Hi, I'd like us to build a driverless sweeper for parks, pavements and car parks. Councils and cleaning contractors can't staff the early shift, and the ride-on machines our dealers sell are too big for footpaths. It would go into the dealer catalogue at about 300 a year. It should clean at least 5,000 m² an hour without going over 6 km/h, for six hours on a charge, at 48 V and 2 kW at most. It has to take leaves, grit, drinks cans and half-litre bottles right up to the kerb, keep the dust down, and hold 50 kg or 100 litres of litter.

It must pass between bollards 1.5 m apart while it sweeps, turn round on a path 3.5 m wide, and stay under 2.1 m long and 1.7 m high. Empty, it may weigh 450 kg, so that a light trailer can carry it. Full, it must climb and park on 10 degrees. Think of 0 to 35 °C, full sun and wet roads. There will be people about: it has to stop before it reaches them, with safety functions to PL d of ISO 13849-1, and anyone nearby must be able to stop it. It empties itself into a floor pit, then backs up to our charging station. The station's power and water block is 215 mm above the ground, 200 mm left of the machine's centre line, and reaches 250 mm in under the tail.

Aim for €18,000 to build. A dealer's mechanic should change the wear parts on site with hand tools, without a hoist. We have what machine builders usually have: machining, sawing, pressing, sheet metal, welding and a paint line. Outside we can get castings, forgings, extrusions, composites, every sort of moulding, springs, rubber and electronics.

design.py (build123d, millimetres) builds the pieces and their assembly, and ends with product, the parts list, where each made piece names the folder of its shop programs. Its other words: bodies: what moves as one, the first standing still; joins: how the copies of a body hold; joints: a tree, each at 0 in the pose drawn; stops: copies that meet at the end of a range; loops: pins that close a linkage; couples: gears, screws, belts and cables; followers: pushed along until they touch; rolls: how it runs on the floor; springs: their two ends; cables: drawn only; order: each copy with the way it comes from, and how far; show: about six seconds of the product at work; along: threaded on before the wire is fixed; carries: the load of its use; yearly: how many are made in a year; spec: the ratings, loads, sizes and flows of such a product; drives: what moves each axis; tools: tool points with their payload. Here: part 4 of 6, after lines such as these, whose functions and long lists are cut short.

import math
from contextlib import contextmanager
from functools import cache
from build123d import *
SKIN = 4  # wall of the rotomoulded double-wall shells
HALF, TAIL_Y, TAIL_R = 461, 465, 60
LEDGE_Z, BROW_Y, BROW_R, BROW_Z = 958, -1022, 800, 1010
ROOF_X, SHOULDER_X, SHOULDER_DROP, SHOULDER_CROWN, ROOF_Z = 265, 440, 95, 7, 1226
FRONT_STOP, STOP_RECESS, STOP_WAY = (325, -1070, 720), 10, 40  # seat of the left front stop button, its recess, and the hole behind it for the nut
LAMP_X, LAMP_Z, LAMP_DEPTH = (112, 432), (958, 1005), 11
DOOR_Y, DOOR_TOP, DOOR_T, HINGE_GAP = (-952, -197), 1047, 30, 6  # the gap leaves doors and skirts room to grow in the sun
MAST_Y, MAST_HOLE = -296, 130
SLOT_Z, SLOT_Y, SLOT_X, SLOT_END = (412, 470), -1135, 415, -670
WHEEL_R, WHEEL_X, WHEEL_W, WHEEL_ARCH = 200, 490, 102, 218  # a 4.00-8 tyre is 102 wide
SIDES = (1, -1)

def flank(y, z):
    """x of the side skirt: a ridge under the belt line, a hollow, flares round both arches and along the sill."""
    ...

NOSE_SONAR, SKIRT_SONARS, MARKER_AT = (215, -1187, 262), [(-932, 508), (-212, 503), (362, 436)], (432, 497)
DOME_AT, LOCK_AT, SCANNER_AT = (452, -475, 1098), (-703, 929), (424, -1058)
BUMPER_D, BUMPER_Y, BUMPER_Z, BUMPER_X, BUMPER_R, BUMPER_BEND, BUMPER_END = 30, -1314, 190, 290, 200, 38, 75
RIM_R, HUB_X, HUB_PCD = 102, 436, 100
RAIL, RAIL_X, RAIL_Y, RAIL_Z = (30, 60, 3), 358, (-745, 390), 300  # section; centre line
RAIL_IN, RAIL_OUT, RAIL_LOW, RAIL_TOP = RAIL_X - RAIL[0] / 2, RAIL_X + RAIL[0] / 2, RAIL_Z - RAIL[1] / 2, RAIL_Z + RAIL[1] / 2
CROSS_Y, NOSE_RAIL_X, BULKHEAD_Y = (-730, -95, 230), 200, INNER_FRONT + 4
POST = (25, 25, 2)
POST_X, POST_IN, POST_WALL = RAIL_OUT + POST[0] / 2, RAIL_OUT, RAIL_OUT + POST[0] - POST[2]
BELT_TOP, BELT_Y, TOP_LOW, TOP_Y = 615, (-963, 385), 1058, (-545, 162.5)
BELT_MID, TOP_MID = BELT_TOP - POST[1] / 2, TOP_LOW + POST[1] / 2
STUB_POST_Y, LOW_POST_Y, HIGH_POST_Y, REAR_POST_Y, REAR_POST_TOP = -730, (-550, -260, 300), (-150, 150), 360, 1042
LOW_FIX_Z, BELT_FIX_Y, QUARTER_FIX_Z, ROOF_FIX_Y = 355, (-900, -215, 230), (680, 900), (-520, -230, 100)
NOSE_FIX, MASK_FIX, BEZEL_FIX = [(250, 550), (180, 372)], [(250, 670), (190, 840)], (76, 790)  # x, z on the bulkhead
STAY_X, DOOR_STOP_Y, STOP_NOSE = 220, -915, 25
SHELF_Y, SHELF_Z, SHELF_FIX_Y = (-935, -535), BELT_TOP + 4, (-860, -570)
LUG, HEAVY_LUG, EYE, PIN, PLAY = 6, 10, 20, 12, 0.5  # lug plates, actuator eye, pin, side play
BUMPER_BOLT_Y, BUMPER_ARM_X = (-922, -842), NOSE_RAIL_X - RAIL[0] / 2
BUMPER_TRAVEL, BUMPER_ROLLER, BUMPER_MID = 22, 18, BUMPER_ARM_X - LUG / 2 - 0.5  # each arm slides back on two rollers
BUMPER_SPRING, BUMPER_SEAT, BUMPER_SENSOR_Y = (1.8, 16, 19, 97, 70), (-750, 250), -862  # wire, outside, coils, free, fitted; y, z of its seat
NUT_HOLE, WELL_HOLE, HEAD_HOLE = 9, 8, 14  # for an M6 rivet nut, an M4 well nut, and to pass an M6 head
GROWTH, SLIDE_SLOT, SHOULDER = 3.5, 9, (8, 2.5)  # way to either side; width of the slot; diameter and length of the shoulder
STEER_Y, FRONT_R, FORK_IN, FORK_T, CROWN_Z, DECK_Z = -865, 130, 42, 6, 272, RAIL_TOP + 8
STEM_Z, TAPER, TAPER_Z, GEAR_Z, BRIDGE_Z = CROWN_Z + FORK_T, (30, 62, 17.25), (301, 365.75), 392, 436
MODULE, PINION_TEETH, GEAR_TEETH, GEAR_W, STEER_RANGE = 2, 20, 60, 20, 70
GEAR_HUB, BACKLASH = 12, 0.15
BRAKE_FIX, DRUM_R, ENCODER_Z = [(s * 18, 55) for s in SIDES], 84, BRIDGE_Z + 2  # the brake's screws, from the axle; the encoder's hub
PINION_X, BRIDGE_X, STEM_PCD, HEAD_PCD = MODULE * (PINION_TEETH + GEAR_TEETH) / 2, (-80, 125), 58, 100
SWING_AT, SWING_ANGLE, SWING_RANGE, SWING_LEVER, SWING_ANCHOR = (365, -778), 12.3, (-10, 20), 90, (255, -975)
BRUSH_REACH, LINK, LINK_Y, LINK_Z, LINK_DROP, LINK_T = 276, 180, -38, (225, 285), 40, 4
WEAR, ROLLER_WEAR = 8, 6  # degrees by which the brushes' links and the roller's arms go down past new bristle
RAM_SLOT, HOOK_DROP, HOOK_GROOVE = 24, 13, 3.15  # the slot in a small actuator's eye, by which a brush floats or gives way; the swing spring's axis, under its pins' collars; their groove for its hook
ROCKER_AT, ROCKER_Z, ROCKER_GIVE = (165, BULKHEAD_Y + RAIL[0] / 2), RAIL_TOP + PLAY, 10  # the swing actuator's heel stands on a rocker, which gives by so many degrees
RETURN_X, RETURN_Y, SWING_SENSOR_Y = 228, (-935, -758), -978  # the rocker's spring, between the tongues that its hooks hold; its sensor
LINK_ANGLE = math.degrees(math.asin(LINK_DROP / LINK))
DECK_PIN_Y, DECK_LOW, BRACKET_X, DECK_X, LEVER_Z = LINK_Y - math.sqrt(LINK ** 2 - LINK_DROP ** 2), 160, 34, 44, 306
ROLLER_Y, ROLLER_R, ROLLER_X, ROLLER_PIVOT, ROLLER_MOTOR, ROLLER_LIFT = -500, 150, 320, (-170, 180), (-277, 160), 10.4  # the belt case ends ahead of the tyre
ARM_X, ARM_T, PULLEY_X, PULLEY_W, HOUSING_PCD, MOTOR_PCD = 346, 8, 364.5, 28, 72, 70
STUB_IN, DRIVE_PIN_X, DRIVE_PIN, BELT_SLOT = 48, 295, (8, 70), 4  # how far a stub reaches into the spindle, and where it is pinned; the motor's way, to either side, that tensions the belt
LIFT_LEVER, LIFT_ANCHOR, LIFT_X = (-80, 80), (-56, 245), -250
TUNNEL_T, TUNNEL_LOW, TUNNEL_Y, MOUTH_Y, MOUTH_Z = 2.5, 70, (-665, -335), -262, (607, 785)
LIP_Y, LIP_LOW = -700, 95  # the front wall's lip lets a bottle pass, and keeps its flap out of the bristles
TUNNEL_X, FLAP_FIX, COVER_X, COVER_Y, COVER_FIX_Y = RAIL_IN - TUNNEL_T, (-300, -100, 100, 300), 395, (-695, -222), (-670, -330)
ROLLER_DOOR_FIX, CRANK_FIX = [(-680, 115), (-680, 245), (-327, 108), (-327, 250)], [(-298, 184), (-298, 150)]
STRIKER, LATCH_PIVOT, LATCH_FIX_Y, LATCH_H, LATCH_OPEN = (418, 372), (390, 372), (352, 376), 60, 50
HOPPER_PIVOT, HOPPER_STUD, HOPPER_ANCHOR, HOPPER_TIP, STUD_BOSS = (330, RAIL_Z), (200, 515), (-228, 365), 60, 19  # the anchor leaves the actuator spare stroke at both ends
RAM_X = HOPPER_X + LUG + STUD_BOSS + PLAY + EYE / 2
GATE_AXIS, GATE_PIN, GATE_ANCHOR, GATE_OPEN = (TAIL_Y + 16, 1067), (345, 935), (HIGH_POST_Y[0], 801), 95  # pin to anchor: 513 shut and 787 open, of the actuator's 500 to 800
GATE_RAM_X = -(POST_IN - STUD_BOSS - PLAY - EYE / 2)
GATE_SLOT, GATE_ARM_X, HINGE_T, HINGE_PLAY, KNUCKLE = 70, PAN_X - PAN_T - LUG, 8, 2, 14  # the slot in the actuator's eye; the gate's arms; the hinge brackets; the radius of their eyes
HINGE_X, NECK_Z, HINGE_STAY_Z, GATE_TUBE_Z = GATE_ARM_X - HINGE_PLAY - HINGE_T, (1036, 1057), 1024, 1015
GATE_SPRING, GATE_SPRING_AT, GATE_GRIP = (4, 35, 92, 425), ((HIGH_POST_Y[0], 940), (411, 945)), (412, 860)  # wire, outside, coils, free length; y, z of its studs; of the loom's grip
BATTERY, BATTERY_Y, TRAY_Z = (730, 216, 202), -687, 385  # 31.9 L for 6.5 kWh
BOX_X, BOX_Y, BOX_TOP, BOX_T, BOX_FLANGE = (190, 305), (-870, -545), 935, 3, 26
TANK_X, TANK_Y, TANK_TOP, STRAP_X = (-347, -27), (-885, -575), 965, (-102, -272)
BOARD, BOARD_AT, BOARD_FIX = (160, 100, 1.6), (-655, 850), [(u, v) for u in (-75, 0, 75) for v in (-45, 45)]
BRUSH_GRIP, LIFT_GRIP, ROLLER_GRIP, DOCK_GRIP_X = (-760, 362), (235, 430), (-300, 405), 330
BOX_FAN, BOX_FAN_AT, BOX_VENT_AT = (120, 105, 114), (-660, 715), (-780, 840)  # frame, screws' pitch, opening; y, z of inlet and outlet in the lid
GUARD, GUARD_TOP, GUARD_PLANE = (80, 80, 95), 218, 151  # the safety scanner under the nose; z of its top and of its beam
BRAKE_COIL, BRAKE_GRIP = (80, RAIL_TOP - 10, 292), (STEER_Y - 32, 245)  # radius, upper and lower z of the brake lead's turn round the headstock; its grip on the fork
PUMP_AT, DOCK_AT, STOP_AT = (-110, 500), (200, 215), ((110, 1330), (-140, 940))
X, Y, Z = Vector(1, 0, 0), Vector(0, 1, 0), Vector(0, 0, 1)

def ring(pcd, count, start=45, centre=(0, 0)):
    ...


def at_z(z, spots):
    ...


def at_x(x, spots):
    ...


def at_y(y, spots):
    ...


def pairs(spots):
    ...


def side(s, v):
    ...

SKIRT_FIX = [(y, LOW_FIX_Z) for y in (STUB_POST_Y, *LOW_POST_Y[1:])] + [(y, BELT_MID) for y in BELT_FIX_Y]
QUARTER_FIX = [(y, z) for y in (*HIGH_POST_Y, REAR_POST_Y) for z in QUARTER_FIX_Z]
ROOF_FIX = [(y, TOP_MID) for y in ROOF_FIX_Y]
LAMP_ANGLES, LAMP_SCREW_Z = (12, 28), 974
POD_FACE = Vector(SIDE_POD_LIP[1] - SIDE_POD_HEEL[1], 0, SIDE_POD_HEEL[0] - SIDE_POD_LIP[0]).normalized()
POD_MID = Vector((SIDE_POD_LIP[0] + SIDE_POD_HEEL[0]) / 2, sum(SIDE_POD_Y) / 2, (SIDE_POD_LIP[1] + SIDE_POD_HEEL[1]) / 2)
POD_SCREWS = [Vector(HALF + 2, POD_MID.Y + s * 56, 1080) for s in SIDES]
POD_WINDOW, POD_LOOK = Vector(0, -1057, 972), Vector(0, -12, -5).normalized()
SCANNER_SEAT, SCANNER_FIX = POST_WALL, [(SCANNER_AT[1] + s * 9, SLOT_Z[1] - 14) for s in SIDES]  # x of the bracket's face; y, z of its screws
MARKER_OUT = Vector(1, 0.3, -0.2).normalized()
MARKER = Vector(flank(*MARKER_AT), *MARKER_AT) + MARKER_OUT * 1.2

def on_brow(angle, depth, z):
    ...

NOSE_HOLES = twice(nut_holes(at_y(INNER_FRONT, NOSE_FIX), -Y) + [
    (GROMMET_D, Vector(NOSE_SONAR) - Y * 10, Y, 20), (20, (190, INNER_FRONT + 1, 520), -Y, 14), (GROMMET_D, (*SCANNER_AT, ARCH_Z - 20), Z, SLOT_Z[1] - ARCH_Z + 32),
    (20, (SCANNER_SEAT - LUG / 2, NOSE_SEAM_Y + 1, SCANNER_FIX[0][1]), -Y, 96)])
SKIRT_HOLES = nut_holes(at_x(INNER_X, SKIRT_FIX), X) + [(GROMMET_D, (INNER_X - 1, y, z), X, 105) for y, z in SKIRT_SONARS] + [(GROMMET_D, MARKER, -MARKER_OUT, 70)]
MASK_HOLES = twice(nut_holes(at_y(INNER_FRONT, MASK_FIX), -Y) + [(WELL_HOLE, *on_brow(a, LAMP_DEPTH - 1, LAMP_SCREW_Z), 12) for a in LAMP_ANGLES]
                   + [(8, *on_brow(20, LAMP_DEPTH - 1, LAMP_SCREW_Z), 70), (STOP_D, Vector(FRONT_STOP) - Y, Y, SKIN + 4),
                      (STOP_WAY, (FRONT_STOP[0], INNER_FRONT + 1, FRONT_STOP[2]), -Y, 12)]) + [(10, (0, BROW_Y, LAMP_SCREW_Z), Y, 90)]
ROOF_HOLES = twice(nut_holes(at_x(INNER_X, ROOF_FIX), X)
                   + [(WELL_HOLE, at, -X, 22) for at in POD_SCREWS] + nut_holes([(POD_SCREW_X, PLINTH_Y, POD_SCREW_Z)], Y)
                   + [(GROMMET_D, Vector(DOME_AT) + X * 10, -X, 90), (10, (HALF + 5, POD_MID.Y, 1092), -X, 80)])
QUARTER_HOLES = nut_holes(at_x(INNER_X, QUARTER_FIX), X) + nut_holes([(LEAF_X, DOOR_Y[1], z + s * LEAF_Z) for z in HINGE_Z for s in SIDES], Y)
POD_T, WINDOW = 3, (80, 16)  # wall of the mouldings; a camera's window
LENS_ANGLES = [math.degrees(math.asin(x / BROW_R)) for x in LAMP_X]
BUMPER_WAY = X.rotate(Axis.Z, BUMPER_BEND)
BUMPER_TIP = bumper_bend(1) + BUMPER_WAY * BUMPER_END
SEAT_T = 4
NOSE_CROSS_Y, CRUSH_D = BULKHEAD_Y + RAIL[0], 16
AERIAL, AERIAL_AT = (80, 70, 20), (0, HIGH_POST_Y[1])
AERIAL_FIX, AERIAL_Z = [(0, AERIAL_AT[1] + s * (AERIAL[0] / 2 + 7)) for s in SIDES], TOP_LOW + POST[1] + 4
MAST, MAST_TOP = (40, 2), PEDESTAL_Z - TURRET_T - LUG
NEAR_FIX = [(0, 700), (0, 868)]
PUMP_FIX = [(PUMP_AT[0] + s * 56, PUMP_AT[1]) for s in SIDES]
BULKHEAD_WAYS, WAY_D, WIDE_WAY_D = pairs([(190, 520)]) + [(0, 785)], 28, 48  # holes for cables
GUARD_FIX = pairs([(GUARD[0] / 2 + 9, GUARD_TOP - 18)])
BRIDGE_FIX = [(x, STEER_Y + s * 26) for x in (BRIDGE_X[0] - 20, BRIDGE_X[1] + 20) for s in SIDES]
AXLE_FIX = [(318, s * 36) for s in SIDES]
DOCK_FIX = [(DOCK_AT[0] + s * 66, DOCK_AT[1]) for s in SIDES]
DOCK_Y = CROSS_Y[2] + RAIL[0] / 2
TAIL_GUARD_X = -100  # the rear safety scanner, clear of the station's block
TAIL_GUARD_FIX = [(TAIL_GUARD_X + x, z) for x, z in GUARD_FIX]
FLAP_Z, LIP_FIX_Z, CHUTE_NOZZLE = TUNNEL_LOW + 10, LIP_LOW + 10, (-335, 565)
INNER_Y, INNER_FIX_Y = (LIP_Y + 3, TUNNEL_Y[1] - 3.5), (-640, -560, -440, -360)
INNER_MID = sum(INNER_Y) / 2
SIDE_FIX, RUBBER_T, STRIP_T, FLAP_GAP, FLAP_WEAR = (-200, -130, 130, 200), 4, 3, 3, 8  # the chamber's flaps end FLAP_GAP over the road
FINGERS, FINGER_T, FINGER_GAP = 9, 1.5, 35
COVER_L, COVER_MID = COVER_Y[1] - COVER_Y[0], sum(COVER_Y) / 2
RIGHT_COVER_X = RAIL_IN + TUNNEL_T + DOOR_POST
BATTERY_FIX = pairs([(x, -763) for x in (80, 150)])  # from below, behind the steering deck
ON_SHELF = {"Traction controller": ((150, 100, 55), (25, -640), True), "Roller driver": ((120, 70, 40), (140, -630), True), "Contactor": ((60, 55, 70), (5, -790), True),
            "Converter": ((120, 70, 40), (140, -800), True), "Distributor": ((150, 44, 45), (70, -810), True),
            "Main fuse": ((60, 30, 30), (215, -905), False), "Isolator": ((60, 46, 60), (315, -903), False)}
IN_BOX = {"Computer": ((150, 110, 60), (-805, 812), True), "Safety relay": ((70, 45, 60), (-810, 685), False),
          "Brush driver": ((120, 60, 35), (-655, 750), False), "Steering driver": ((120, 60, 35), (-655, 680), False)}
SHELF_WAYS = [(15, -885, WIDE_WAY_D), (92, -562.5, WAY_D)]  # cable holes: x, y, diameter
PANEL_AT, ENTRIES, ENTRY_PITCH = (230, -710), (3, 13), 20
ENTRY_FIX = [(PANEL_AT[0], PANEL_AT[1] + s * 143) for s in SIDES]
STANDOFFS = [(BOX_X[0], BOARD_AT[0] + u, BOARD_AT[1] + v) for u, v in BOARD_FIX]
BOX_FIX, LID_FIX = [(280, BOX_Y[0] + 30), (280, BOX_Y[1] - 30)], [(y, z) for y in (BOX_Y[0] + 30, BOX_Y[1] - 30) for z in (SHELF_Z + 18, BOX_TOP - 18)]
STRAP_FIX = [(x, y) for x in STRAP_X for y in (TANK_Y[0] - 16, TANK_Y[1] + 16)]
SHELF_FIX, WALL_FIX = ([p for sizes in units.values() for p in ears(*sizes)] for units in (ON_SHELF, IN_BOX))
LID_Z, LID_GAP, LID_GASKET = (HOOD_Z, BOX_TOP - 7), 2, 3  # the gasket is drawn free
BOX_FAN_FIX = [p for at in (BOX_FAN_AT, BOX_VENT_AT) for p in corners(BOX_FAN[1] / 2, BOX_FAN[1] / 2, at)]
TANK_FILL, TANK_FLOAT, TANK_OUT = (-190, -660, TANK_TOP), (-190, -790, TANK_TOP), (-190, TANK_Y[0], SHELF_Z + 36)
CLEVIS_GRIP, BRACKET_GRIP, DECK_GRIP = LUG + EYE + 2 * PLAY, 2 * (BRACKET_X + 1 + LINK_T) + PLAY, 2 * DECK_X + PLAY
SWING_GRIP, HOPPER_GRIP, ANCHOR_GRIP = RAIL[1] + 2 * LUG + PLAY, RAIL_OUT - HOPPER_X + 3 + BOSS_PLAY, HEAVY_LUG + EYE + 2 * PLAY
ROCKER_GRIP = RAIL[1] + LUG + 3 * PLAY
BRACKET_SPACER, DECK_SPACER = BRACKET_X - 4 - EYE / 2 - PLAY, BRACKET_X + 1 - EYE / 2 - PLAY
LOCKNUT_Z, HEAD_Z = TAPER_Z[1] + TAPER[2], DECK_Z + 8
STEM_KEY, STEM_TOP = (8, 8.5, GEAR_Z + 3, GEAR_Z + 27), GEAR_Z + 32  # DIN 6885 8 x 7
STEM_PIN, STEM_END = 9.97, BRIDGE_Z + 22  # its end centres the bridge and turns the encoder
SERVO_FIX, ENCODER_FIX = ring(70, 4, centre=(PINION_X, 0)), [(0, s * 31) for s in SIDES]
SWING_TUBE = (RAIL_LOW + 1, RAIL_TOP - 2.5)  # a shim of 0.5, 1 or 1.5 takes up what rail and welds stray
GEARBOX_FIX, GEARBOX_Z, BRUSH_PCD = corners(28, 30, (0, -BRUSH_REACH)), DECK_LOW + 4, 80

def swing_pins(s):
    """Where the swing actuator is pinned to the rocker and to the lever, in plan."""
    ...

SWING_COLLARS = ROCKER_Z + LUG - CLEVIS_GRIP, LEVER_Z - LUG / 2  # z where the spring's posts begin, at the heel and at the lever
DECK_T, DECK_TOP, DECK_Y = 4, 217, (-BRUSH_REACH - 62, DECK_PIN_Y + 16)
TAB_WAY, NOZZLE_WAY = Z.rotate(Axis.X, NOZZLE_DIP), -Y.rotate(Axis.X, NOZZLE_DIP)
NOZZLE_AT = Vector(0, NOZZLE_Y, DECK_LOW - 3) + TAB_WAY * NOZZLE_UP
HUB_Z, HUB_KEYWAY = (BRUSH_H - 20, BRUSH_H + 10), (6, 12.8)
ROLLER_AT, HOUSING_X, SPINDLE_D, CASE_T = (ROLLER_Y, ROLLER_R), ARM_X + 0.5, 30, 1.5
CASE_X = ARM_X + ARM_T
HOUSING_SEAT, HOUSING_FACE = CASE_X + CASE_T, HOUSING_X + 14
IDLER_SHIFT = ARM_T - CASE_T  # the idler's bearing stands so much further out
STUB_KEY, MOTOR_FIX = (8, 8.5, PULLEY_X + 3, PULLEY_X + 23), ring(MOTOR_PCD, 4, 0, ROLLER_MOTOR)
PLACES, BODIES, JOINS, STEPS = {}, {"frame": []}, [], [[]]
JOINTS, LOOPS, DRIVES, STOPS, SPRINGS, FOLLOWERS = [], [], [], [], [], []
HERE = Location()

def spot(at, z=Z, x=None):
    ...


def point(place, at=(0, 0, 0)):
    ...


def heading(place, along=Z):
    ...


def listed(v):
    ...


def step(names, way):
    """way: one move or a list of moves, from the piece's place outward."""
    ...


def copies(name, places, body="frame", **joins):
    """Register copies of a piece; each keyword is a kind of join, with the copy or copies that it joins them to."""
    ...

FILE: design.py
def fit(name, places, way=None, body="frame", **joins):
    names = copies(name, places, body, **joins)
    step(names, way)
    return names if isinstance(places, list) else names[0]


def unit(way, *parts, **joins):
    """The parts of one bought unit, each (name, place, body), which go in together; the joins are the first part's."""
    names = [copies(*part, **(joins if k == 0 else {}))[0] for k, part in enumerate(parts)]
    step(names, way)
    return names


def screws(name, spots, z, body="frame", frame=HERE, then=()):
    """Screws whose heads bear at spots and face z; then: their further way out."""
    return fit(name, [frame * spot(at, z) for at in spots], [heading(frame, z) * (float(name.split("x")[-1]) + 4), *then], body)


def panel_screws(spots, z, clamped, body="frame", then=()):
    """A panel's screws on a wall 2 thick: those for which clamped holds are plain, the others slide."""
    for name, plain, lift in (("Button screw M6x16", True, 0), ("Sliding screw M6x12", False, SHOULDER[1] - 2)):
        if seats := [Vector(at) + z * lift for at in spots if clamped(at) == plain]:
            screws(name, seats, z, body, then=then)


def rivet_nuts(piece, hole_list, body="frame", s=1):
    ways = {}
    for d, at, along, _ in hole_list:
        if d == NUT_HOLE:
            at, out = side(s, at + along), side(s, -along)
            ways.setdefault(tuple(out), []).append(spot(at, out))
    for out, places in ways.items():
        fit("Rivet nut", places, Vector(out) * 18, body, crimp=piece)


def clinched(name, nuts, way, place=HERE, **joins):
    """A sheet goes in with its self-clinching nuts, which are (thread, spots on its far face, that face's normal)."""
    with group(name.lower(), way):
        sheet = fit(name, place, **joins)
        for d, spots, out in nuts:
            fit(f"Clinch nut M{d}", [spot(at, out) for at in spots], out * 6, press=sheet)
    return sheet


def sleeved(name, places, shell, travel, body="frame"):
    """Round bodies, each pushed into a rubber sleeve in the shell's wall."""
    for at in places:
        fit(name, at, heading(at) * travel, body, press=fit("Grommet", at, heading(at) * travel, body, press=shell))


@contextmanager
def group(name, way):
    """What is fitted inside is built aside, and then put in as one."""
    STEPS.append([])
    yield
    inner = STEPS.pop()
    STEPS[-1].append({"group": name, "steps": inner})
    step(["@" + name], way)


def pin(name, place, grip, body="frame", d=PIN, then=()):
    """A headed pin, which points along the place's z, and its clip."""
    fit(name, place, [heading(place) * -(grip + 6), *then], body)
    clip(place, grip, body, d)


def clip(place, grip, body, d=PIN):
    fit(f"Clip {d}", place * Pos(0, 0, grip + 0.1), heading(place, -X) * (d + 4), body)


def nozzle(place, wall, travel, body="frame", then=()):
    fit("Mist nozzle", place, [heading(place) * travel, *then], body)
    fit("Thin nut M8", place * Pos(0, 0, -wall - 4), heading(place) * -10, body)


def hinge(name, on, moves, at, axis, span=None, **words):
    JOINTS.append({"name": name, "type": "hinge", "on": on, "moves": moves, "at": listed(at), "axis": listed(axis), **({"range": list(span)} if span else {}), **words})


def drive(joint, by, rated, peak, speed, **words):
    DRIVES.append({"joint": joint, "by": by, "rated": rated, "peak": peak, "speed": speed, **words})


def spring(name, on, start, moves, end, way):
    SPRINGS.append({"copy": fit(name, spot(start, end - start), way, on), "from": [on, listed(start)], "to": [moves, listed(end)]})


def ram(name, kind, heel, tip, motor, on, moves, way, stroke, tilt, hangs=False):
    """A screw actuator between two pins, its motor toward the side given; stroke and tilt are its own ranges. What hangs on it lies at the far end of its slot."""
    along = (tip - heel).normalized()
    across = (motor - along * motor.dot(along)).cross(along).normalized()
    parts = unit(way, (f"{kind} case", spot(heel, along, across), f"{name} case"), (f"{kind} rod", spot(tip - along * RAM_SLOT * hangs, along, across), f"{name} rod"))
    hinge(f"{name} tilt", on, f"{name} case", heel, across, (-tilt, tilt))
    JOINTS.append({"name": f"{name} stroke", "type": "slide", "on": f"{name} case", "moves": f"{name} rod", "at": listed(tip), "axis": listed(along), "range": list(stroke), "holds_by": parts})
    LOOPS.append({"between": [f"{name} rod", moves], "at": listed(tip), "axis": listed(across)})
    return parts


HAND = {1: "left", -1: "right"}
UPRIGHT, OVER = Rot(90, 0, 0), Rot(0, 180, 0)


def across(length, y, z):
    return Pos(length / 2, y, z) * Rot(0, 0, 90)


def plate(s, x, t, y=0, z=0):
    """A plate drawn from x = 0 to t, set with its inner face at x on side s."""
    return Pos(s * x - t * (s < 0), y, z)


# chassis: one MIG weldment
cross = [fit("Cross member", across(2 * RAIL_IN, CROSS_Y[0], RAIL_Z))]
rails = {s: fit("Side rail", Pos(s * RAIL_X, RAIL_Y[0], RAIL_Z) * OVER, X * s * 40, weld=cross[0]) for s in SIDES}
cross += fit("Cross member", [across(2 * RAIL_IN, y, RAIL_Z) for y in CROSS_Y[1:]], Z * 70, weld=list(rails.values()))
nose_rails = {s: fit("Nose rail", Pos(s * NOSE_RAIL_X, NOSE_CROSS_Y, RAIL_Z), Z * 70, weld=cross[0]) for s in SIDES}
for s in SIDES:
    fit("Bumper seat", Pos(0, 0, BUMPER_SEAT[1]) * Rot(0, 90 - 90 * s, 0), -Z * 20, weld=nose_rails[s])
    fit("Crush sleeve", [spot((s * BUMPER_ARM_X, y, RAIL_Z), X * s) for y in BUMPER_BOLT_Y], X * s * 35, weld=nose_rails[s])  # the welds are dressed flush
nose_member = fit("Nose member", across(2 * NOSE_RAIL_X + RAIL[0], NOSE_CROSS_Y - RAIL[0] / 2, RAIL_Z), Z * 70, weld=list(nose_rails.values()))
steering_deck = fit("Steering deck", HERE, Z * 20, weld=list(nose_rails.values()))
fit("Gear guard", HERE, Z * 20, weld=steering_deck)
fit("Steering stop", Pos(0, STEER_Y, 0), -Y * 20, weld=cross[0])
clinched("Dock plate", [(5, at_y(DOCK_Y, TAIL_GUARD_FIX), -Y)], Y * 20, weld=cross[2])
fit("Lift anchor", Pos(LIFT_X + EYE / 2 + PLAY, 0, 0), Y * 30, weld=cross[1])
for s in SIDES:
    fit("Axle plate", Rot(0, 0, 90 - 90 * s), -Z * 20, weld=rails[s])
    for z, way in ((RAIL_TOP + LUG / 2, Z), (RAIL_LOW - LUG / 2, -Z)):
        fit("Swing lug", spot((s * SWING_AT[0], SWING_AT[1], z - s * LUG / 2), Z * s, X * s), way * 20, weld=rails[s])
    fit("Swing anchor", spot((s * RETURN_X, SWING_SENSOR_Y, LEVER_Z - LUG / 2), Z, Y * -s), X * s * 30, weld=nose_rails[s])
    fit("Spring lug", Pos(s * RETURN_X, 0, RAIL_TOP), Z * 20, weld=cross[0])
    fit("Hopper anchor", spot((s * (RAM_X + EYE / 2 + PLAY), *HOPPER_ANCHOR), X * s, Y * s), Z * 30, weld=rails[s])
    fit("Roller hanger", spot((s * (ARM_X + ARM_T + 1), *ROLLER_PIVOT), X * s, Y * s), -Z * 30, weld=rails[s])
sides = [fit(f"{HAND[s].title()} tunnel side", plate(s, TUNNEL_X, TUNNEL_T), [X * -s * 30, Z * 700], weld=rails[s]) for s in SIDES]
for name, y, z, out, way in (("Tunnel back", TUNNEL_Y[1], FLAP_Z, -Y, -Z * 600), ("Tunnel front", LIP_Y, LIP_FIX_Z, Y, Z * 720)):
    clinched(name, [(5, [Vector(x, y, z) + out * TUNNEL_T for x in FLAP_FIX], out)], way, weld=sides)
fit("Clinch nut M6", [spot(at, X) for at in at_x(-TUNNEL_X, ROLLER_DOOR_FIX)], X * 6, press=sides[1])  # a squeezer reaches them round the opening's edge
fit("Battery tray", HERE, Z * 420, weld=sides)
fit("Mouth plate", HERE, Y * 30, weld=sides)
bulkhead = clinched("Bulkhead", [(5, at_y(BULKHEAD_Y, GUARD_FIX), Y)], -Y * 20, weld=nose_member)
fit("Clinch stud", [spot(at, Y) for at in at_y(BULKHEAD_Y - 3, PUMP_FIX)], -Y * 16, press=bulkhead)
belts, tops, jambs, rear_posts = {}, {}, {}, {}
for s in SIDES:
    outward = Rot(0, 90 - 90 * s, 0)
    fit("Stub post", Pos(s * POST_X, STUB_POST_Y, RAIL_LOW) * UPRIGHT * outward, X * s * 30, weld=rails[s])
    low = fit("Lower post", [Pos(s * POST_X, y, RAIL_LOW) * UPRIGHT * outward for y in LOW_POST_Y], X * s * 30, weld=rails[s])
    belts[s] = fit("Belt tube", Pos(s * POST_X, BELT_Y[0], BELT_MID) * outward, Z * 30, weld=low[:2])
    rear_belt = fit("Rear belt tube", Pos(s * POST_X, LOW_POST_Y[1], BELT_MID) * outward, Z * 30, weld=[belts[s], *low[1:]])
    high = [fit(name, Pos(s * POST_X, y, BELT_TOP) * UPRIGHT * outward, Z * 30, weld=rear_belt) for name, y in zip(("Jamb post", "Upper post"), HIGH_POST_Y)]
    jambs[s], rear_posts[s] = high[0], fit("Rear post", Pos(s * POST_X, REAR_POST_Y, BELT_TOP) * UPRIGHT * outward, Z * 30, weld=rear_belt)
    tops[s] = fit("Top tube", Pos(s * POST_X, TOP_Y[0], TOP_MID) * outward, Z * 30, weld=high)
    fit("Door stop", Pos(s * POST_X, DOOR_STOP_Y, BELT_TOP) * Rot(0, 0, 90 - 90 * s), Z * 30, weld=belts[s])
    fit("Scanner bracket", plate(s, SCANNER_SEAT - LUG, LUG), -Z * 20, weld=belts[s])
GATE_STUD = spot((GATE_RAM_X - EYE / 2 - PLAY, *GATE_ANCHOR), X, Z)
fit("Gate stud", GATE_STUD, X * 30, weld=jambs[-1])
fit("Spring stud", spot((POST_IN, *GATE_SPRING_AT[0]), -X), -X * 30, weld=jambs[1])
front_tube = fit("Cross tube", across(2 * POST_IN, BELT_Y[0] + POST[0] / 2, BELT_MID), Z * 30, weld=list(belts.values()))
fit("Stay", [Pos(s * STAY_X, BULKHEAD_Y, BELT_MID) for s in SIDES], Z * 300, weld=[bulkhead, front_tube])
roof_tubes = fit("Cross tube", [across(2 * POST_IN, y, TOP_MID) for y in (MAST_Y, HIGH_POST_Y[1])], Z * 30, weld=list(tops.values()))
mast = fit("Mast", Pos(0, MAST_Y, TOP_LOW + POST[1]), Z * 30, weld=roof_tubes[0])
fit("Mast plate", Pos(0, MAST_Y, MAST_TOP), Z * 30, weld=mast)
fit("Aerial plate", HERE, Z * 20, weld=roof_tubes[1])
hinge_brackets = {}
for s in SIDES:
    stay = fit("Hinge stay", Pos(s * POST_IN, REAR_POST_Y, HINGE_STAY_Z) * Rot(0, 0, 90 * s), Z * 40, weld=rear_posts[s])
    hinge_brackets[s] = fit("Hinge bracket", plate(s, HINGE_X, HINGE_T), Z * 90, weld=[stay, roof_tubes[1]])
fit("Rivet nut", [spot((RAIL_X, y, RAIL_LOW), -Z) for y in COVER_FIX_Y], -Z * 18, crimp=rails[1])
for s in SIDES:
    fit("Hinge bush", spot((s * HINGE_X, *GATE_AXIS), X * s), X * s * 12, press=hinge_brackets[s])
    fit("Rivet nut", [spot((s * RAIL_X, y, RAIL_TOP), Z) for y in LATCH_FIX_Y], Z * 18, crimp=rails[s])
    fit("Rivet nut", [spot((s * POST_X, y, BELT_TOP), Z) for y in SHELF_FIX_Y], Z * 18, crimp=belts[s])
    fit("Hanger bush", spot((s * (ARM_X + ARM_T + 1), *ROLLER_PIVOT), X * s), X * s * 10, press=f"Roller hanger-{1 + (s < 0)}")
    fit("Door buffer", spot((s * (HALF - DOOR_T - 3), DOOR_STOP_Y, BELT_TOP + 1.5 * STOP_NOSE), X * s, Y), X * s * 30, press=f"Door stop-{1 + (s < 0)}")
# cord grips take the pull of the loops to the brushes, the roller, the fork and the tailgate, and of the dock's lead and hose
for s, wall in zip(SIDES, sides):
    fit("Tall cord grip", spot((s * RAIL_IN, *BRUSH_GRIP), X * s, Y), X * s * 10, glue=wall)
    fit("Cord grip", spot((s * LIFT_GRIP[0], BULKHEAD_Y, LIFT_GRIP[1]), Y, X), Y * 10, glue=bulkhead)
fit("Tall cord grip", spot((RAIL_IN, *ROLLER_GRIP), X, Z), X * 10, glue=sides[0])
for y, member in zip(CROSS_Y[1:], cross[1:]):
    fit("Cord grip", [spot((s * DOCK_GRIP_X, y, RAIL_TOP), Z, Y) for s in SIDES], Z * 10, glue=member)
fit("Cord grip", spot((BRAKE_COIL[0], STEER_Y + 40, RAIL_TOP), -Z, Y), -Z * 10, glue=steering_deck)
fit("Cord grip", spot((POST_IN, REAR_POST_Y, GATE_GRIP[1]), -X, Z), -X * 10, glue=rear_posts[1])
fit("Cable bush 28", [spot(at, Y) for at in at_y(BULKHEAD_Y, BULKHEAD_WAYS)], Y * 8, press=bulkhead)

# rear axle. From here on every screw in a metal thread takes medium thread locker.
AXLE = {s: spot((0, 0, WHEEL_R), X * s, Y) for s in SIDES}
transaxle, *half_shafts = unit(-Z * 200, ("Transaxle", HERE, "frame"), *[("Half shaft", AXLE[s], f"{HAND[s]} wheel") for s in SIDES])
screws("Cap screw M10x25", at_z(RAIL_LOW, pairs(AXLE_FIX)), Z)

# steering
STEER, FRONT_HUB = Pos(0, STEER_Y, 0), spot((0, STEER_Y, FRONT_R), X, Y)
headstock = fit("Headstock", STEER, Z * 60)
screws("Cap screw M8x16", at_z(HEAD_Z, ring(HEAD_PCD, 4)), Z, frame=STEER)
with group("fork", -Z * 180):
    fork_crown = fit("Fork crown", STEER, None, "fork")
    legs = fit("Fork leg", [plate(s, FORK_IN, FORK_T, STEER_Y) for s in SIDES], -Z * 20, "fork", weld=fork_crown)
    fit("Cord grip", spot((FORK_IN + FORK_T, *BRAKE_GRIP), X, Z), X * 10, "fork", glue=legs[0])
    stem = fit("Stem", STEER, Z * 20, "fork")
    screws("Cap screw M8x16", at_z(CROWN_Z, ring(STEM_PCD, 4)), -Z, "fork", STEER)
    fit("Stem seal", STEER * Pos(0, 0, TAPER_Z[0] - 8), Z * 170, press=headstock)
    low_cone, low_cup = unit(Z * 160, ("Taper cone", STEER * Pos(0, 0, TAPER_Z[0]), "fork"), ("Taper cup", STEER * Pos(0, 0, TAPER_Z[0]), "frame"), press=stem)
high_cone, high_cup = unit(Z * 90, *[(name, STEER * Pos(0, 0, LOCKNUT_Z) * OVER, body) for name, body in (("Taper cone", "fork"), ("Taper cup", "frame"))], press=stem)
JOINS += [[cup, headstock, "press"] for cup in (low_cup, high_cup)]  # the cups are pressed in first, not with their cones
fit("Cover ring", STEER * Pos(0, 0, LOCKNUT_Z), Z * 70, "fork")
fit("Locknut", STEER * Pos(0, 0, LOCKNUT_Z + 0.5), Z * 70, "fork")
fit("Key 8x7x24", STEER * Pos(STEM_KEY[1], 0, STEM_KEY[2]), X * 20, "fork")
gear_wheel = fit("Steering gear", STEER * Pos(0, 0, GEAR_Z), Z * 60, "fork")
screws("Set screw M6x10", [(0, 12.49 + 10, GEAR_Z + GEAR_W + GEAR_HUB / 2)], Y, "fork", STEER)
with group("steering drive", Z * 110):
    MESH = STEER * Pos(PINION_X, 0, 0) * Rot(0, 0, 180 / PINION_TEETH)
    fit("Bridge bush", STEER * Pos(0, 0, BRIDGE_Z - 4), Z * 8, press=fit("Steering bridge", STEER))
    servo = unit(Z * 50, ("Steering motor", STEER * Pos(PINION_X, 0, BRIDGE_Z), "frame"), ("Steering shaft", MESH * Pos(0, 0, BRIDGE_Z), "pinion"))
    screws("Cap screw M5x14", at_z(BRIDGE_Z - 4, SERVO_FIX), -Z, frame=STEER)
    pinion = fit("Steering pinion", MESH * Pos(0, 0, GEAR_Z), -Z * 100, "pinion")
    screws("Set screw M6x8", [(0, 7 + 8, GEAR_Z + GEAR_W + GEAR_HUB / 2)], Y, "pinion", MESH)
    fit("Pinion washer", MESH * Pos(0, 0, GEAR_Z - 1.5), -Z * 10, "pinion")
    screws("Cap screw M5x14", [(0, 0, GEAR_Z - 1.5)], -Z, "pinion", MESH)
screws("Cap screw M6x12", at_z(DECK_Z + 4, BRIDGE_FIX), Z)
unit(Z * 30, ("Steering encoder", STEER * Pos(0, 0, BRIDGE_Z), "frame"), ("Encoder hub", STEER * Pos(0, 0, ENCODER_Z), "fork"))
screws("Set screw M4x5", [(-STEM_PIN / 2 - 5, 0, ENCODER_Z + 4.5)], -X, "fork", STEER)
screws("Button screw M4x6", at_z(BRIDGE_Z + 0.6, ENCODER_FIX), Z, frame=STEER)
with group("front wheel", -Z * 150):
    front_wheel, front_tyre = unit(None, ("Front wheel", FRONT_HUB, "front wheel"), ("Front tyre", FRONT_HUB, "front wheel"))
    axle = fit("Front axle", FRONT_HUB, X * 85, "fork")
    for s in SIDES:
        seat = spot((s * 21, STEER_Y, FRONT_R), X * s)
        JOINS.append([unit(X * s * 30, ("Wheel bearing inner", seat, "fork"), ("Wheel bearing outer", seat, "front wheel"), press=axle)[1], front_wheel, "press"])
        fit("Wheel spacer", seat * Pos(0, 0, 14), X * s * 12, "fork")
    front_brake = fit("Front brake", FRONT_HUB, X * 40, "fork")
for s in SIDES:
    screws("Cap screw M10x20", [(s * (FORK_IN + FORK_T), STEER_Y, FRONT_R)], X * s, "fork")
screws("Cap screw M8x16", at_z(FORK_IN + FORK_T, BRAKE_FIX), Z, "fork", FRONT_HUB)
hinge("steering", "frame", "fork", (0, STEER_Y, DECK_Z), Z, (-STEER_RANGE, STEER_RANGE))
hinge("steering pinion", "frame", "pinion", (PINION_X, STEER_Y, BRIDGE_Z), Z)
hinge("front wheel", "fork", "front wheel", (0, STEER_Y, FRONT_R), X)
drive("steering", servo, 65, 180, 45, brake=True)  # 400 W, 1.27 N m, 20:1 and 3:1

# tunnel covers, rubber flaps and the roller
def rubber_flap(name, strip, at, out, fixings, t=RUBBER_T):
    place = spot(at, out, Z.cross(out))
    fit(name, place, out * 10)
    fit(strip, place * Pos(0, 0, t), out * 10)
    screws(f"Button screw M5x{12 if t == RUBBER_T else 10}", [(u, 0, t + STRIP_T) for u in fixings], Z, frame=place)


rubber_flap("Front flap", "Cross strip", (0, LIP_Y, LIP_FIX_Z), -Y, FLAP_FIX, FINGER_T)
rubber_flap("Cross flap", "Cross strip", (0, TUNNEL_Y[1], FLAP_Z), Y, FLAP_FIX)
ROLLER, ROLLER_DRIVE = {s: spot((0, *ROLLER_AT), X * s, Y) for s in SIDES}, spot((0, *ROLLER_MOTOR), X, Y)
SPINDLE, MOTOR_SHAFT = ROLLER[1] * Rot(0, 0, -67.5), ROLLER_DRIVE * Rot(0, 0, 90)  # both set screws face into the belt's loop
LIFT_PINS = Vector(LIFT_X, *LIFT_ANCHOR), Vector(LIFT_X, *ROLLER_PIVOT) + Vector(0, *LIFT_LEVER)


def roller_bearing(s, stub, shift=0):
    """Housing, bearing and stub, pressed together."""
    with group(f"{HAND[s]} roller bearing", X * s * 100):
        at = ROLLER[s] * Pos(0, 0, shift)
        housing, seat = fit("Bearing housing", at, None, "roller arms"), at * Pos(0, 0, HOUSING_X)
        inner = unit(X * -s * 20, ("Roller bearing outer", seat, "roller arms"), ("Roller bearing inner", seat, "roller"), press=housing)[1]
        shaft = fit(stub, SPINDLE * Rot(0, 90 - 90 * s, 0), X * -s * 50, "roller", press=inner)
    screws("Button screw M5x12", at_z(HOUSING_FACE, ring(HOUSING_PCD, 3, 0)), Z, "roller arms", at, [X * s * 25])
    return shaft


def inner_flap(s, wall):
    """The chamber's side flap, inside a wall whose inner face lies at that x."""
    inside = lambda x, t: spot((s * x - t * (s > 0), INNER_MID, FLAP_Z), X, Y)
    fit("Inner flap", inside(wall, RUBBER_T), -Z * 40)
    fit("Inner strip", inside(wall - RUBBER_T, STRIP_T), -Z * 40)
    screws("Button screw M5x10", [(s * (wall + TUNNEL_T), y, FLAP_Z) for y in INNER_FIX_Y], X * s)


with group("roller arms", -Z * 330):
    bar = fit("Torque bar", spot((0, *ROLLER_PIVOT), X), None, "roller arms")
    fit("Lift lever", Pos(LIFT_X + EYE / 2 + PLAY, *ROLLER_PIVOT), -X * 130, "roller arms", weld=bar)
    for s, name in zip(SIDES, ("Drive arm", "Idler crank")):
        fit(name, plate(s, ARM_X, ARM_T), X * s * 20, "roller arms", weld=bar)
    with group("belt case", X * 40):
        fit("Case band", HERE, X * 20, "roller arms", weld=fit("Belt case", Pos(CASE_X, 0, 0), None, "roller arms"))
    drive_stub = roller_bearing(1, "Drive stub")
    spindle = fit("Roller spindle", SPINDLE, -X * 60, "roller")
    fit("Drive pin", SPINDLE * spot((0, -DRIVE_PIN[1] / 2, DRIVE_PIN_X), Y), heading(SPINDLE, -Y) * 60, "roller", press=[spindle, drive_stub])
    fit("Roller brush", SPINDLE, -X * 660, "roller")
    roller_motor = unit(-X * 50, ("Roller motor", ROLLER_DRIVE * Pos(0, 0, ARM_X), "roller arms"), ("Roller motor shaft", MOTOR_SHAFT * Pos(0, 0, ARM_X), "roller pulley"))
    screws("Cap screw M6x20", at_x(HOUSING_SEAT, MOTOR_FIX), X, "roller arms", then=[X * 20])  # a straight key passes pulley and belt
    fit("Key 8x7x20", SPINDLE * Pos(STUB_KEY[1], 0, STUB_KEY[2]), [heading(SPINDLE, X) * 12, X * 30], "roller")
    pulleys = [fit("Large pulley", SPINDLE * Pos(0, 0, PULLEY_X), X * 30, "roller"), fit("Small pulley", MOTOR_SHAFT * Pos(0, 0, PULLEY_X), X * 30, "roller pulley")]
    for place, radius, body in ((SPINDLE, 12.49, "roller"), (MOTOR_SHAFT, 7.99, "roller pulley")):
        screws("Set screw M6x10", [(0, radius + 10, PULLEY_X + PULLEY_W / 2)], Y, body, place, [heading(place, Y) * 25, X * 20])
    belt = copies("Toothed belt", HERE, "roller arms")
    # with the motor slid forward, the belt is hooked over the small pulley's flange and pushed onto the large one, which has none, 7 clear of the band
    STEPS[-1].append({"put": belt, "in_place": "wound"})  # it is endless
    # sweeping, the actuator runs out until the roller lies on the road by its own weight, and follows it by 35 either way
    lifter = ram("roller ram", "Small ram", *LIFT_PINS, -Z, "frame", "roller arms", Z * 60, (-20, 12), 6, hangs=True)
    pin("Clevis pin", spot(LIFT_PINS[1] + X * (EYE / 2 + PLAY + LUG), -X, -Z), CLEVIS_GRIP, "roller arms")
for s in SIDES:
    fit("Roller pin", spot((s * (ARM_X + ARM_T + LUG + 1.5), *ROLLER_PIVOT), X * -s), X * s * 50, "roller arms")
    screws("Cap screw M8x30", [(s * (ARM_X + ARM_T + LUG + 4.5), *ROLLER_PIVOT)], X * s, "roller arms")
pin("Clevis pin", spot(LIFT_PINS[0] + X * (EYE / 2 + PLAY + LUG), -X, Z), CLEVIS_GRIP)
inner_flap(1, TUNNEL_X)
clinched("Left cover", [(5, [(COVER_X, COVER_MID + y, FLAP_Z) for y in SIDE_FIX], -X)], X * 70)
screws("Button screw M6x16", [(RAIL_X, y, RAIL_LOW - 1 - TUNNEL_T) for y in COVER_FIX_Y], -Z)
# A worn brush is changed from the right, with the machine on the road and its skirt on: cover, idler arm and door come off, and the brush slides off its spindle,
# its upper bristles bending under the rail.
with group("roller door", -X * 120):
    fit("Roller door", plate(-1, RAIL_IN, TUNNEL_T))
    inner_flap(-1, RAIL_IN)
fit("Door pillar", [spot(at, -X) for at in at_x(-RAIL_IN - TUNNEL_T, ROLLER_DOOR_FIX)], -X * 20)
with group("idler", -X * 120):
    fit("Idler arm", plate(-1, ARM_X + ARM_T, ARM_T), None, "roller arms")
    roller_bearing(-1, "Idler stub", IDLER_SHIFT)
screws("Cap screw M8x16", at_x(-ARM_X - 2 * ARM_T, CRANK_FIX), -X, "roller arms")
clinched("Right cover", [(5, [(-RIGHT_COVER_X, COVER_MID + y, FLAP_Z) for y in SIDE_FIX], X)], -X * 70, plate(-1, RIGHT_COVER_X, TUNNEL_T))
screws("Cap screw M6x12", at_x(-RIGHT_COVER_X - TUNNEL_T, ROLLER_DOOR_FIX), -X)
for s, x in zip(SIDES, (COVER_X, RIGHT_COVER_X)):
    rubber_flap("Side flap", "Side strip", (s * (x + TUNNEL_T), COVER_MID, FLAP_Z), X * s, SIDE_FIX)
hinge("roller lift", "frame", "roller arms", (0, *ROLLER_PIVOT), -X, (-ROLLER_WEAR, ROLLER_LIFT))
hinge("roller", "roller arms", "roller", (0, *ROLLER_AT), -X)
hinge("roller pulley", "roller arms", "roller pulley", (PULLEY_X, *ROLLER_MOTOR), -X)
drive("roller lift", lifter, 51, 61, 7)  # 750 N on 68 mm at least; the board limits each actuator's current
drive("roller", roller_motor, 19, 45, 2200)  # 800 W, 3000 rpm, 5:1 and 36:22; the belt pulls 415 N, and 980 at the peak

# rear wheels
for s, shaft in zip(SIDES, half_shafts):
    wheel = f"{HAND[s]} wheel"
    unit(X * s * 100, ("Rim", AXLE[s], wheel), ("Tyre", AXLE[s], wheel))
    screws("Bolt M12x20", at_z(HUB_X + 5, ring(HUB_PCD, 4)), Z, wheel, AXLE[s])
    hinge(wheel, "frame", wheel, (s * HUB_X, 0, WHEEL_R), X)
    drive(wheel, [transaxle, shaft], 105, 170, 375, brake=True, **{"with": f"{HAND[-s]} wheel"})


# side brushes; each hangs on its lift actuator, and rides up by 70 in its slot
def bushed_link(at, body):
    with group(body, heading(at) * 60):
        link = fit("Lift link", at, None, body)
        for k in SIDES:
            fit("Link bush", [at * spot((k * (BRACKET_X + 1), y, 0), X * k) for y in (0, -LINK)], heading(at, X * k) * 8, body, press=link)


LIFT_RANGE = (-WEAR, round(2 * LINK_ANGLE, 1))
SWING = {s: Pos(s * SWING_AT[0], SWING_AT[1], 0) * Rot(0, 0, s * SWING_ANGLE) for s in SIDES}
BRUSH = {s: SWING[s] * Pos(0, -BRUSH_REACH, 0) for s in SIDES}

for s in SIDES:
    hand, arm, out = HAND[s], SWING[s], heading(SWING[s], X * s)
    rocker, swing, upper, lower, deck, brush = (f"{hand} {name}" for name in ("rocker", "swing bracket", "upper link", "lower link", "brush deck", "brush"))
    with group(f"{hand} brush arm", -Y * 80):
        barrel = fit("Swing tube", arm, None, swing)
        fit("Swing lever", arm * Pos(0, 0, LEVER_Z) * Rot(0, 90 - 90 * s, 0), Z * 40, swing, weld=barrel)
        bracket = fit("Swing bracket", arm, heading(arm, -Y) * 20, swing, weld=barrel)
        for z, way in zip(SWING_TUBE, (-Z, Z)):
            fit("Swing bush", arm * spot((0, 0, z), way), way * 20, swing, press=barrel)
        fit("Swing shim", arm * Pos(0, 0, SWING_TUBE[1] + 0.95), Z * 10, swing)
        bushed_link(arm * Pos(0, LINK_Y, LINK_Z[0]) * Rot(LINK_ANGLE, 0, 0) * OVER, lower)
        with group(deck, heading(arm, -Y) * 40):
            floor_plate = fit("Brush deck", arm, None, deck)
            for k in SIDES:
                fit("Deck cheek", arm * plate(k, DECK_X - DECK_T, DECK_T), heading(arm, X * k) * 20, deck, weld=floor_plate)
            gearmotor = unit(Z * 130, (f"{hand.title()} brush motor", BRUSH[s], deck), ("Brush shaft", BRUSH[s], brush))
            fit("Brush guard", arm, -Z * 90, deck)
            screws("Button screw M6x20", at_z(DECK_LOW - 3, GEARBOX_FIX), -Z, deck, arm)
            nozzle(arm * spot(NOZZLE_AT, NOZZLE_WAY, X), 3, 15, deck)
            fit("Brush hub", BRUSH[s], -Z * 40, brush)
            fit("Hub washer", BRUSH[s] * Pos(0, 0, HUB_Z[0] - 2), -Z * 10, brush)
            screws("Cap screw M8x20", [(0, 0, HUB_Z[0] - 2)], -Z, brush, BRUSH[s])
        heel, tip = Vector(0, LINK_Y, LINK_Z[1]), Vector(0, DECK_PIN_Y, LINK_Z[0] - LINK_DROP)
        lifter = ram(f"{hand} lift ram", "Small ram", point(arm, heel), point(arm, tip), Z, swing, deck, Z * 150, (-26, 8), 25, hangs=True)
        for at, name, length in ((heel, "Bracket spacer", BRACKET_SPACER), (tip, "Deck spacer", DECK_SPACER)):
            fit(name, [arm * spot(at + X * k * (EYE / 2 + PLAY / 2), X * k) for k in SIDES], Z * 120, swing if at == heel else deck)
        bushed_link(arm * Pos(0, LINK_Y, LINK_Z[1]) * Rot(LINK_ANGLE, 0, 0), upper)
        for z in LINK_Z:
            pin("Bracket pin", arm * spot((s * (BRACKET_GRIP - PLAY) / 2, LINK_Y, z), X * -s, Y), BRACKET_GRIP, swing)
            pin("Deck pin", arm * spot((s * DECK_X, DECK_PIN_Y, z - LINK_DROP), X * -s, -Y), DECK_GRIP, deck)
    pin("Swing pin", spot((s * SWING_AT[0], SWING_AT[1], RAIL_TOP + LUG), -Z, -Y), SWING_GRIP, d=16)
    sensor = lambda z: spot((s * RETURN_X, SWING_SENSOR_Y, z), -Z, Y)
    fit("Swing sensor", sensor(ROCKER_Z - 1.5), -Z * 40)
    fit("Thin nut M12", sensor(LEVER_Z + LUG / 2 + 6), Z * 30)
    fit("Thin nut M12", sensor(LEVER_Z - LUG / 2), -Z * 35)
    pivot = Vector(s * ROCKER_AT[0], ROCKER_AT[1], ROCKER_Z)
    fit("Rocker shim", Pos(pivot - Z * PLAY), Z * 20)
    level = LEVER_Z + LUG / 2 + PLAY + EYE / 2
    ends = [at + Z * level for at in swing_pins(s)]
    swinger = ram(f"{hand} swing ram", "Small ram", *ends, X * s, rocker, swing, Z * 40, (-27, 17), 12)
    stud = spot(swing_pins(s)[0] + Z * ROCKER_Z, -Z, X * -s)
    with group(rocker, Z * 55):
        cradle = fit("Swing rocker", Pos(0, 0, ROCKER_Z + LUG / 2) * Rot(0, 90 - 90 * s, 0), None, rocker)
        fit("Rocker stud", stud, -Z * 10, rocker, weld=cradle)
        fit("Hanger bush", Pos(pivot), Z * 10, rocker, press=cradle)
    pin("Rocker pin", spot(pivot + Z * (LUG + PLAY), -Z, -Y), ROCKER_GRIP, d=16)
    lug_end, rocker_end = (Vector(s * RETURN_X, y, ROCKER_Z + LUG / 2) for y in RETURN_Y[::-1])
    spring("Return spring", "frame", lug_end, rocker, rocker_end, Z * 30)
    collars = [at + Z * z for at, z in zip(swing_pins(s), SWING_COLLARS)]
    clip(stud, EYE + 2 * PLAY, rocker)
    pin("Spring pin", spot(collars[1], Z, X * -s), CLEVIS_GRIP, swing)
    # The arm gives both ways. Pushed from the side with about 35 N it folds in by up to 15 degrees, in the actuator's slot and against this spring. Struck from ahead
    # it turns outward: from 280 N in the actuator, 120 N at the swung-out brush, the rocker gives and trips its sensor; at 410 N the brush has gone back by 55.
    along, drop = (collars[1] - collars[0]).normalized() * PIN / 2, Z * (HOOK_DROP + 4)
    spring("Swing spring", swing, collars[1] - drop - along, rocker, collars[0] - drop + along, -Z * 30)
    hinge(rocker, "frame", rocker, pivot, Z * -s, (0, ROCKER_GIVE))
    FOLLOWERS.append({"joint": rocker, "between": [cradle, steering_deck], "toward": -1})
    STOPS.append({"joint": rocker, "at": ROCKER_GIVE, "between": [cradle, bulkhead]})
    sideways = heading(arm, -X)
    hinge(f"{hand} swing", "frame", swing, arm.position + Z * RAIL_Z, Z * s, SWING_RANGE)
    hinge(f"{hand} lift", swing, upper, point(arm, heel), sideways, LIFT_RANGE)
    hinge(f"{hand} lower link", swing, lower, point(arm, (0, LINK_Y, LINK_Z[0])), sideways, LIFT_RANGE)
    hinge(f"{hand} deck", upper, deck, point(arm, tip + Z * (LINK_Z[1] - LINK_Z[0])), -sideways, LIFT_RANGE)
    hinge(brush, deck, brush, BRUSH[s].position + Z * DECK_LOW, Z * -s)
    LOOPS.append({"between": [lower, deck], "at": listed(point(arm, tip)), "axis": listed(sideways)})
    drive(f"{hand} swing", swinger, 47, 57, 12)  # 750 N on 63 mm at least
    drive(f"{hand} lift", lifter, 36, 43, 15)  # 750 N on 48 mm at least
    drive(brush, gearmotor, 11, 16, 660)  # 200 W, 3000 rpm, in a 60 frame; 25:1 worm of 72%; the driver limits the peak

# Bumper: a push of about 105 N moves it 4 back, which uncovers a sensor. It guards the creep of 0.1 m/s alone, from which the machine stops in 16 of the 18 that are left.
fit("Guard scanner", Pos(0, BULKHEAD_Y - 3, GUARD_TOP), -Y * 20)
screws("Button screw M5x10", at_y(BULKHEAD_Y - 7, GUARD_FIX), -Y, then=[-Y * 70])
for s in SIDES:
    at = lambda x: spot((s * x, BUMPER_SENSOR_Y, BUMPER_SEAT[1]), X * s, Y)
    fit("Bumper sensor", at(BUMPER_ARM_X + 1.5), X * s * 25)
    fit("Thin nut M12", at(NOSE_RAIL_X - 6), X * -s * 20)
    fit("Thin nut M12", at(NOSE_RAIL_X + SEAT_T), X * s * 40)
with group("bumper", -Z * 180):
    hoop = fit("Bumper tube", Pos(0, BUMPER_Y, BUMPER_Z), None, "bumper")
    apron = fit("Bumper plate", HERE, Y * 20, "bumper", weld=hoop)
    bumper_arms = fit("Bumper arm", [plate(s, BUMPER_MID - LUG / 2, LUG) for s in SIDES], -Z * 160, "bumper", weld=apron)
    for s in SIDES:
        seat = Vector(s * BUMPER_MID, *BUMPER_SEAT)
        spring("Bumper spring", "frame", seat, "bumper", seat - Y * BUMPER_SPRING[4], Y * 30)
for s, arm in zip(SIDES, bumper_arms):
    fit("Tube plug", Pos(0, BUMPER_Y, BUMPER_Z) * spot(side(s, BUMPER_TIP), side(s, BUMPER_WAY)), side(s, BUMPER_WAY) * 16, "bumper", press=hoop)
    inward = lambda x: [spot((s * (BUMPER_ARM_X - x), y, RAIL_Z), X * -s) for y in BUMPER_BOLT_Y]
    fit("Roller sleeve", inward(0), X * -s * 12)
    rollers = fit("Bumper roller", inward(0.5), X * -s * 12)
    fit("Wide washer M10", inward(LUG + 1), X * -s * 10)
    screws("Bolt M10x55", [at.position for at in inward(LUG + 3.5)], X * -s)
    fit("Nut M10", [spot((s * (BUMPER_ARM_X + RAIL[0]), y, RAIL_Z), X * s, Y) for y in BUMPER_BOLT_Y], X * s * 20)
    screws("Bolt M8x12", [(s * BUMPER_MID, BUMPER_SEAT[0] + SEAT_T, BUMPER_SEAT[1])], Y)  # its end centres the spring
JOINTS.append({"name": "bumper", "type": "slide", "on": "frame", "moves": "bumper", "at": [0, sum(BUMPER_BOLT_Y) / 2, RAIL_Z], "axis": listed(Y), "range": [0, BUMPER_TRAVEL]})
STOPS += [{"joint": "bumper", "at": at, "between": [arm, rollers[0]]} for at in (0, BUMPER_TRAVEL)]

# white panels
fit("Near sensor", HERE, -Y * 20)
screws("Button screw M4x10", at_y(BULKHEAD_Y, NEAR_FIX), Y)
fit("Water pump", spot((PUMP_AT[0], BULKHEAD_Y, PUMP_AT[1]), Y, X), [Y * 70, X * -300])
fit("Nut M4", [spot(at, Y) for at in at_y(BULKHEAD_Y + 3, PUMP_FIX)], Y * 9)
fit("Battery", Pos(0, BATTERY_Y, TRAY_Z), -X * 800)  # it slides out the same way, once the right skirt is off
screws("Cap screw M6x12", at_z(TRAY_Z - 3, BATTERY_FIX), -Z)
for s in SIDES:
    with group(f"{HAND[s]} skirt", X * s * 110):
        skirt = fit(f"{HAND[s].title()} skirt", HERE)
        rivet_nuts(skirt, SKIRT_HOLES, s=s)
        sleeved("Sonar", [spot((s * (flank(y, z) + 1), y, z), X * s) for y, z in SKIRT_SONARS], skirt, 40)
        sleeved("Rear marker", [spot(side(s, MARKER), side(s, MARKER_OUT), Z.cross(side(s, MARKER_OUT)))], skirt, 50)
    for spots, out in ((SKIRT_FIX[:1], [Y * 210]), (SKIRT_FIX[1:], [])):  # the first lies under the battery
        panel_screws(at_x(s * POST_WALL, spots), X * -s, lambda at: at[1] == BELT_FIX_Y[1], then=[X * -s * 25, *out])
with group("nose", -Y * 280):
    nose = fit("Nose", HERE)
    rivet_nuts(nose, NOSE_HOLES)
    sleeved("Sonar", [spot(at, -Y) for at in pairs([NOSE_SONAR])], nose, 40)
screws("Button screw M6x16", at_y(BULKHEAD_Y, pairs(NOSE_FIX)), Y)
for s in SIDES:
    at = Pos(s * SCANNER_AT[0], SCANNER_AT[1], SLOT_Z[1]) * Rot(0, 0, 90 - 90 * s)
    unit([-Z * 10, X * s * 90], ("Scanner", at, "frame"), ("Scanner dome", at, "frame"))
    screws("Cap screw M4x12", at_x(s * (SCANNER_SEAT + 6), SCANNER_FIX), X * s, then=[X * s * 70])

# chute nozzle, aerial and dock
nozzle(spot((TUNNEL_X, *CHUTE_NOZZLE), -X), TUNNEL_T, 120, then=[Y * 30 + Z * 110, Y * 100])
fit("Aerial", Pos(*AERIAL_AT, AERIAL_Z) * Rot(0, 0, 90), Z * 20)
screws("Button screw M4x8", at_z(AERIAL_Z + 3, AERIAL_FIX), Z)
fit("Dock connector", spot((DOCK_AT[0], DOCK_Y + 4, DOCK_AT[1]), Y, X), Y * 20)
screws("Button screw M4x8", at_y(DOCK_Y + 7, DOCK_FIX), Y)
fit("Guard scanner", Pos(TAIL_GUARD_X, DOCK_Y + 4, GUARD_TOP) * Rot(0, 0, 180), Y * 20)
screws("Button screw M5x12", at_y(DOCK_Y + 8, TAIL_GUARD_FIX), Y, then=[Y * 70])

# shelf, mask, electrics and tank
with group("power shelf", Z * 500):
    shelf = clinched("Shelf", [(4, at_z(SHELF_Z - 3, SHELF_FIX + BOX_FIX + STRAP_FIX), -Z)], None)
    for x, y, d in SHELF_WAYS:
        fit(f"Cable bush {d}", Pos(x, y, SHELF_Z), Z * 8, press=shelf)
    for name, (size, at, upright) in ON_SHELF.items():
        fit(name, Pos(*at, SHELF_Z) * Rot(0, 0, 90 * upright), Z * 20)
    screws("Button screw M4x8", at_z(SHELF_Z + 3, SHELF_FIX), Z)
screws("Button screw M6x16", at_z(SHELF_Z, pairs([(POST_X, y) for y in SHELF_FIX_Y])), Z)
BROW_AXIS = Pos(0, BROW_Y + BROW_R, 0)
with group("mask", -Y * 320):
    mask = fit("Mask", HERE)
    rivet_nuts(mask, MASK_HOLES)
    for s in SIDES:
        front_stop = side(s, FRONT_STOP)
        fit("Stop button", spot(front_stop, -Y), -Y * 50)
        fit("Button nut", spot(front_stop + Y * SKIN, Y), Y * 80)  # it passes the hole in the inner wall
    for s in SIDES:
        seats = [on_brow(s * a, LAMP_DEPTH, LAMP_SCREW_Z) for a in LAMP_ANGLES]
        for at, way in seats:
            fit("Well nut", spot(at, -way), way * -25, press=mask)
        lamp = fit("Head lamp", BROW_AXIS * Rot(0, 0, -sum(LAMP_ANGLES) * (s < 0)), on_brow(s * 20, 0, 0)[1] * -25)
        for at, way in seats:
            screws("Button screw M4x16", [at - way * 3], -way)
        fit("Lamp lens", BROW_AXIS * Rot(0, 0, -sum(LENS_ANGLES) * (s < 0)), on_brow(s * 20, 0, 0)[1] * -25, glue=lamp)  # on adhesive tape, which a wire cuts
screws("Button screw M6x16", at_y(BULKHEAD_Y, pairs(MASK_FIX)), Y, then=[Y * 130])
fit("Nose bezel", HERE, -Y * 130)
screws("Tapping screw 3.5x13", at_y(BULKHEAD_Y, pairs([BEZEL_FIX])), Y, then=[Y * 130])
with group("control box", [Y * 5, Z * 500]):
    box = clinched("Electrical box", [(4, at_x(BOX_X[0], WALL_FIX) + at_x(BOX_X[1] - BOX_T, LID_FIX), -X), (4, at_z(BOX_TOP - BOX_T, ENTRY_FIX), -Z)], None)
    fit("Standoff", [spot(at, X) for at in STANDOFFS], -X * 12, press=box)
    for y, out in zip((BOX_Y[0], BOX_Y[1] - BOX_T), (-Y, Y)):
        fit("Box end", Pos(0, y, 0), out * 10, weld=box)
    fit("Cable entry", Pos(*PANEL_AT, BOX_TOP), Z * 20)
    screws("Button screw M4x8", at_z(BOX_TOP + 3, ENTRY_FIX), Z)
screws("Button screw M4x8", at_z(SHELF_Z + BOX_T, BOX_FIX), Z)
BOARD_PLACE = spot((BOX_X[0] + 8, *BOARD_AT), X, Y)  # board and units come out through the left door
fit("IO board", BOARD_PLACE, X * 250)
screws("Button screw M3x6", at_z(BOARD[2], BOARD_FIX), Z, frame=BOARD_PLACE)
for name, (size, at, upright) in IN_BOX.items():
    fit(name, spot((BOX_X[0] + BOX_T, *at), X, Z if upright else Y), X * 250)
screws("Button screw M4x8", at_x(BOX_X[0] + BOX_T + 3, WALL_FIX), X, then=[X * 120])
fit("Blanking plug", [Pos(*at, BOX_TOP) for at in BOX_FIX], Z * 12, press=box)
# 50 m3/h of filtered air, blown in low and let out high, carry off the box's 80 W with a rise of 5 degrees
with group("box cover", X * 20):
    x = BOX_X[1] + LID_GAP
    fit("Box gasket", HERE, -X * 10, glue=clinched("Box lid", [(4, at_x(x, BOX_FAN_FIX), -X)], None))
    for name, at in (("Box fan", BOX_FAN_AT), ("Box vent", BOX_VENT_AT)):
        fit(name, spot((x + 2, *at), X, Y), X * 20)
    screws("Button screw M4x8", at_x(x + 5, BOX_FAN_FIX), X, then=[X * 45])
screws("Button screw M4x10", at_x(BOX_X[1] + LID_GAP + 2, LID_FIX), X)
with group("tank", [Z * 8, Y * 18, Z * 260, Y * 25, Z * 300]):
    tank = fit("Water tank", HERE)
    for name, at, out in (("Fill valve", TANK_FILL, Z), ("Level switch", TANK_FLOAT, Z), ("Tank outlet", TANK_OUT, -Y)):
        sleeved(name, [spot(at, out)], tank, 130)
    fit("Tank strap", [Pos(x, 0, 0) for x in STRAP_X], Z * 350)
screws("Button screw M4x8", at_z(SHELF_Z + 1.5, STRAP_FIX), Z, then=[Z * 345, Y * 60])


# green panels, turret and lidar
def camera_pod(name, window, look, way):
    with group(name.lower(), way):
        shell = fit(name, HERE)
        fit("Depth camera", spot(window - look * POD_T, look, Z.cross(look)), look * -60, glue=shell)


quarters = {}
for s in SIDES:
    with group(f"{HAND[s]} quarter", X * s * 110):
        quarters[s] = fit(f"{HAND[s].title()} quarter", HERE)
        rivet_nuts(quarters[s], QUARTER_HOLES, s=s)
    panel_screws(at_x(s * POST_WALL, QUARTER_FIX), X * -s, lambda at: at[1] == HIGH_POST_Y[0], then=[X * -s * 25])
with group("roof", Z * 560):
    roof = fit("Roof", HERE)
    rivet_nuts(roof, ROOF_HOLES)
    for s in SIDES:
        sleeved("Dome camera", [spot(side(s, DOME_AT), X * s)], roof, 50)
        fit("Well nut", [spot(side(s, at - X * 9.5), X * s) for at in POD_SCREWS], X * s * 20, press=roof)
        camera_pod(f"{HAND[s].title()} pod", side(s, POD_MID), side(s, POD_FACE), X * s * 60)
        screws("Button screw M4x20", [side(s, at) for at in POD_SCREWS], X * s)
    fit("Mast collar", Pos(0, MAST_Y, ROOF_Z), Z * 30, press=roof)
for s in SIDES:
    panel_screws(at_x(s * POST_WALL, ROOF_FIX), X * -s, lambda at: at[1] == ROOF_FIX_Y[1], then=[X * -s * 25, -Z * 40, X * -s * 62])
camera_pod("Front pod", POD_WINDOW, POD_LOOK, -Y * 160)
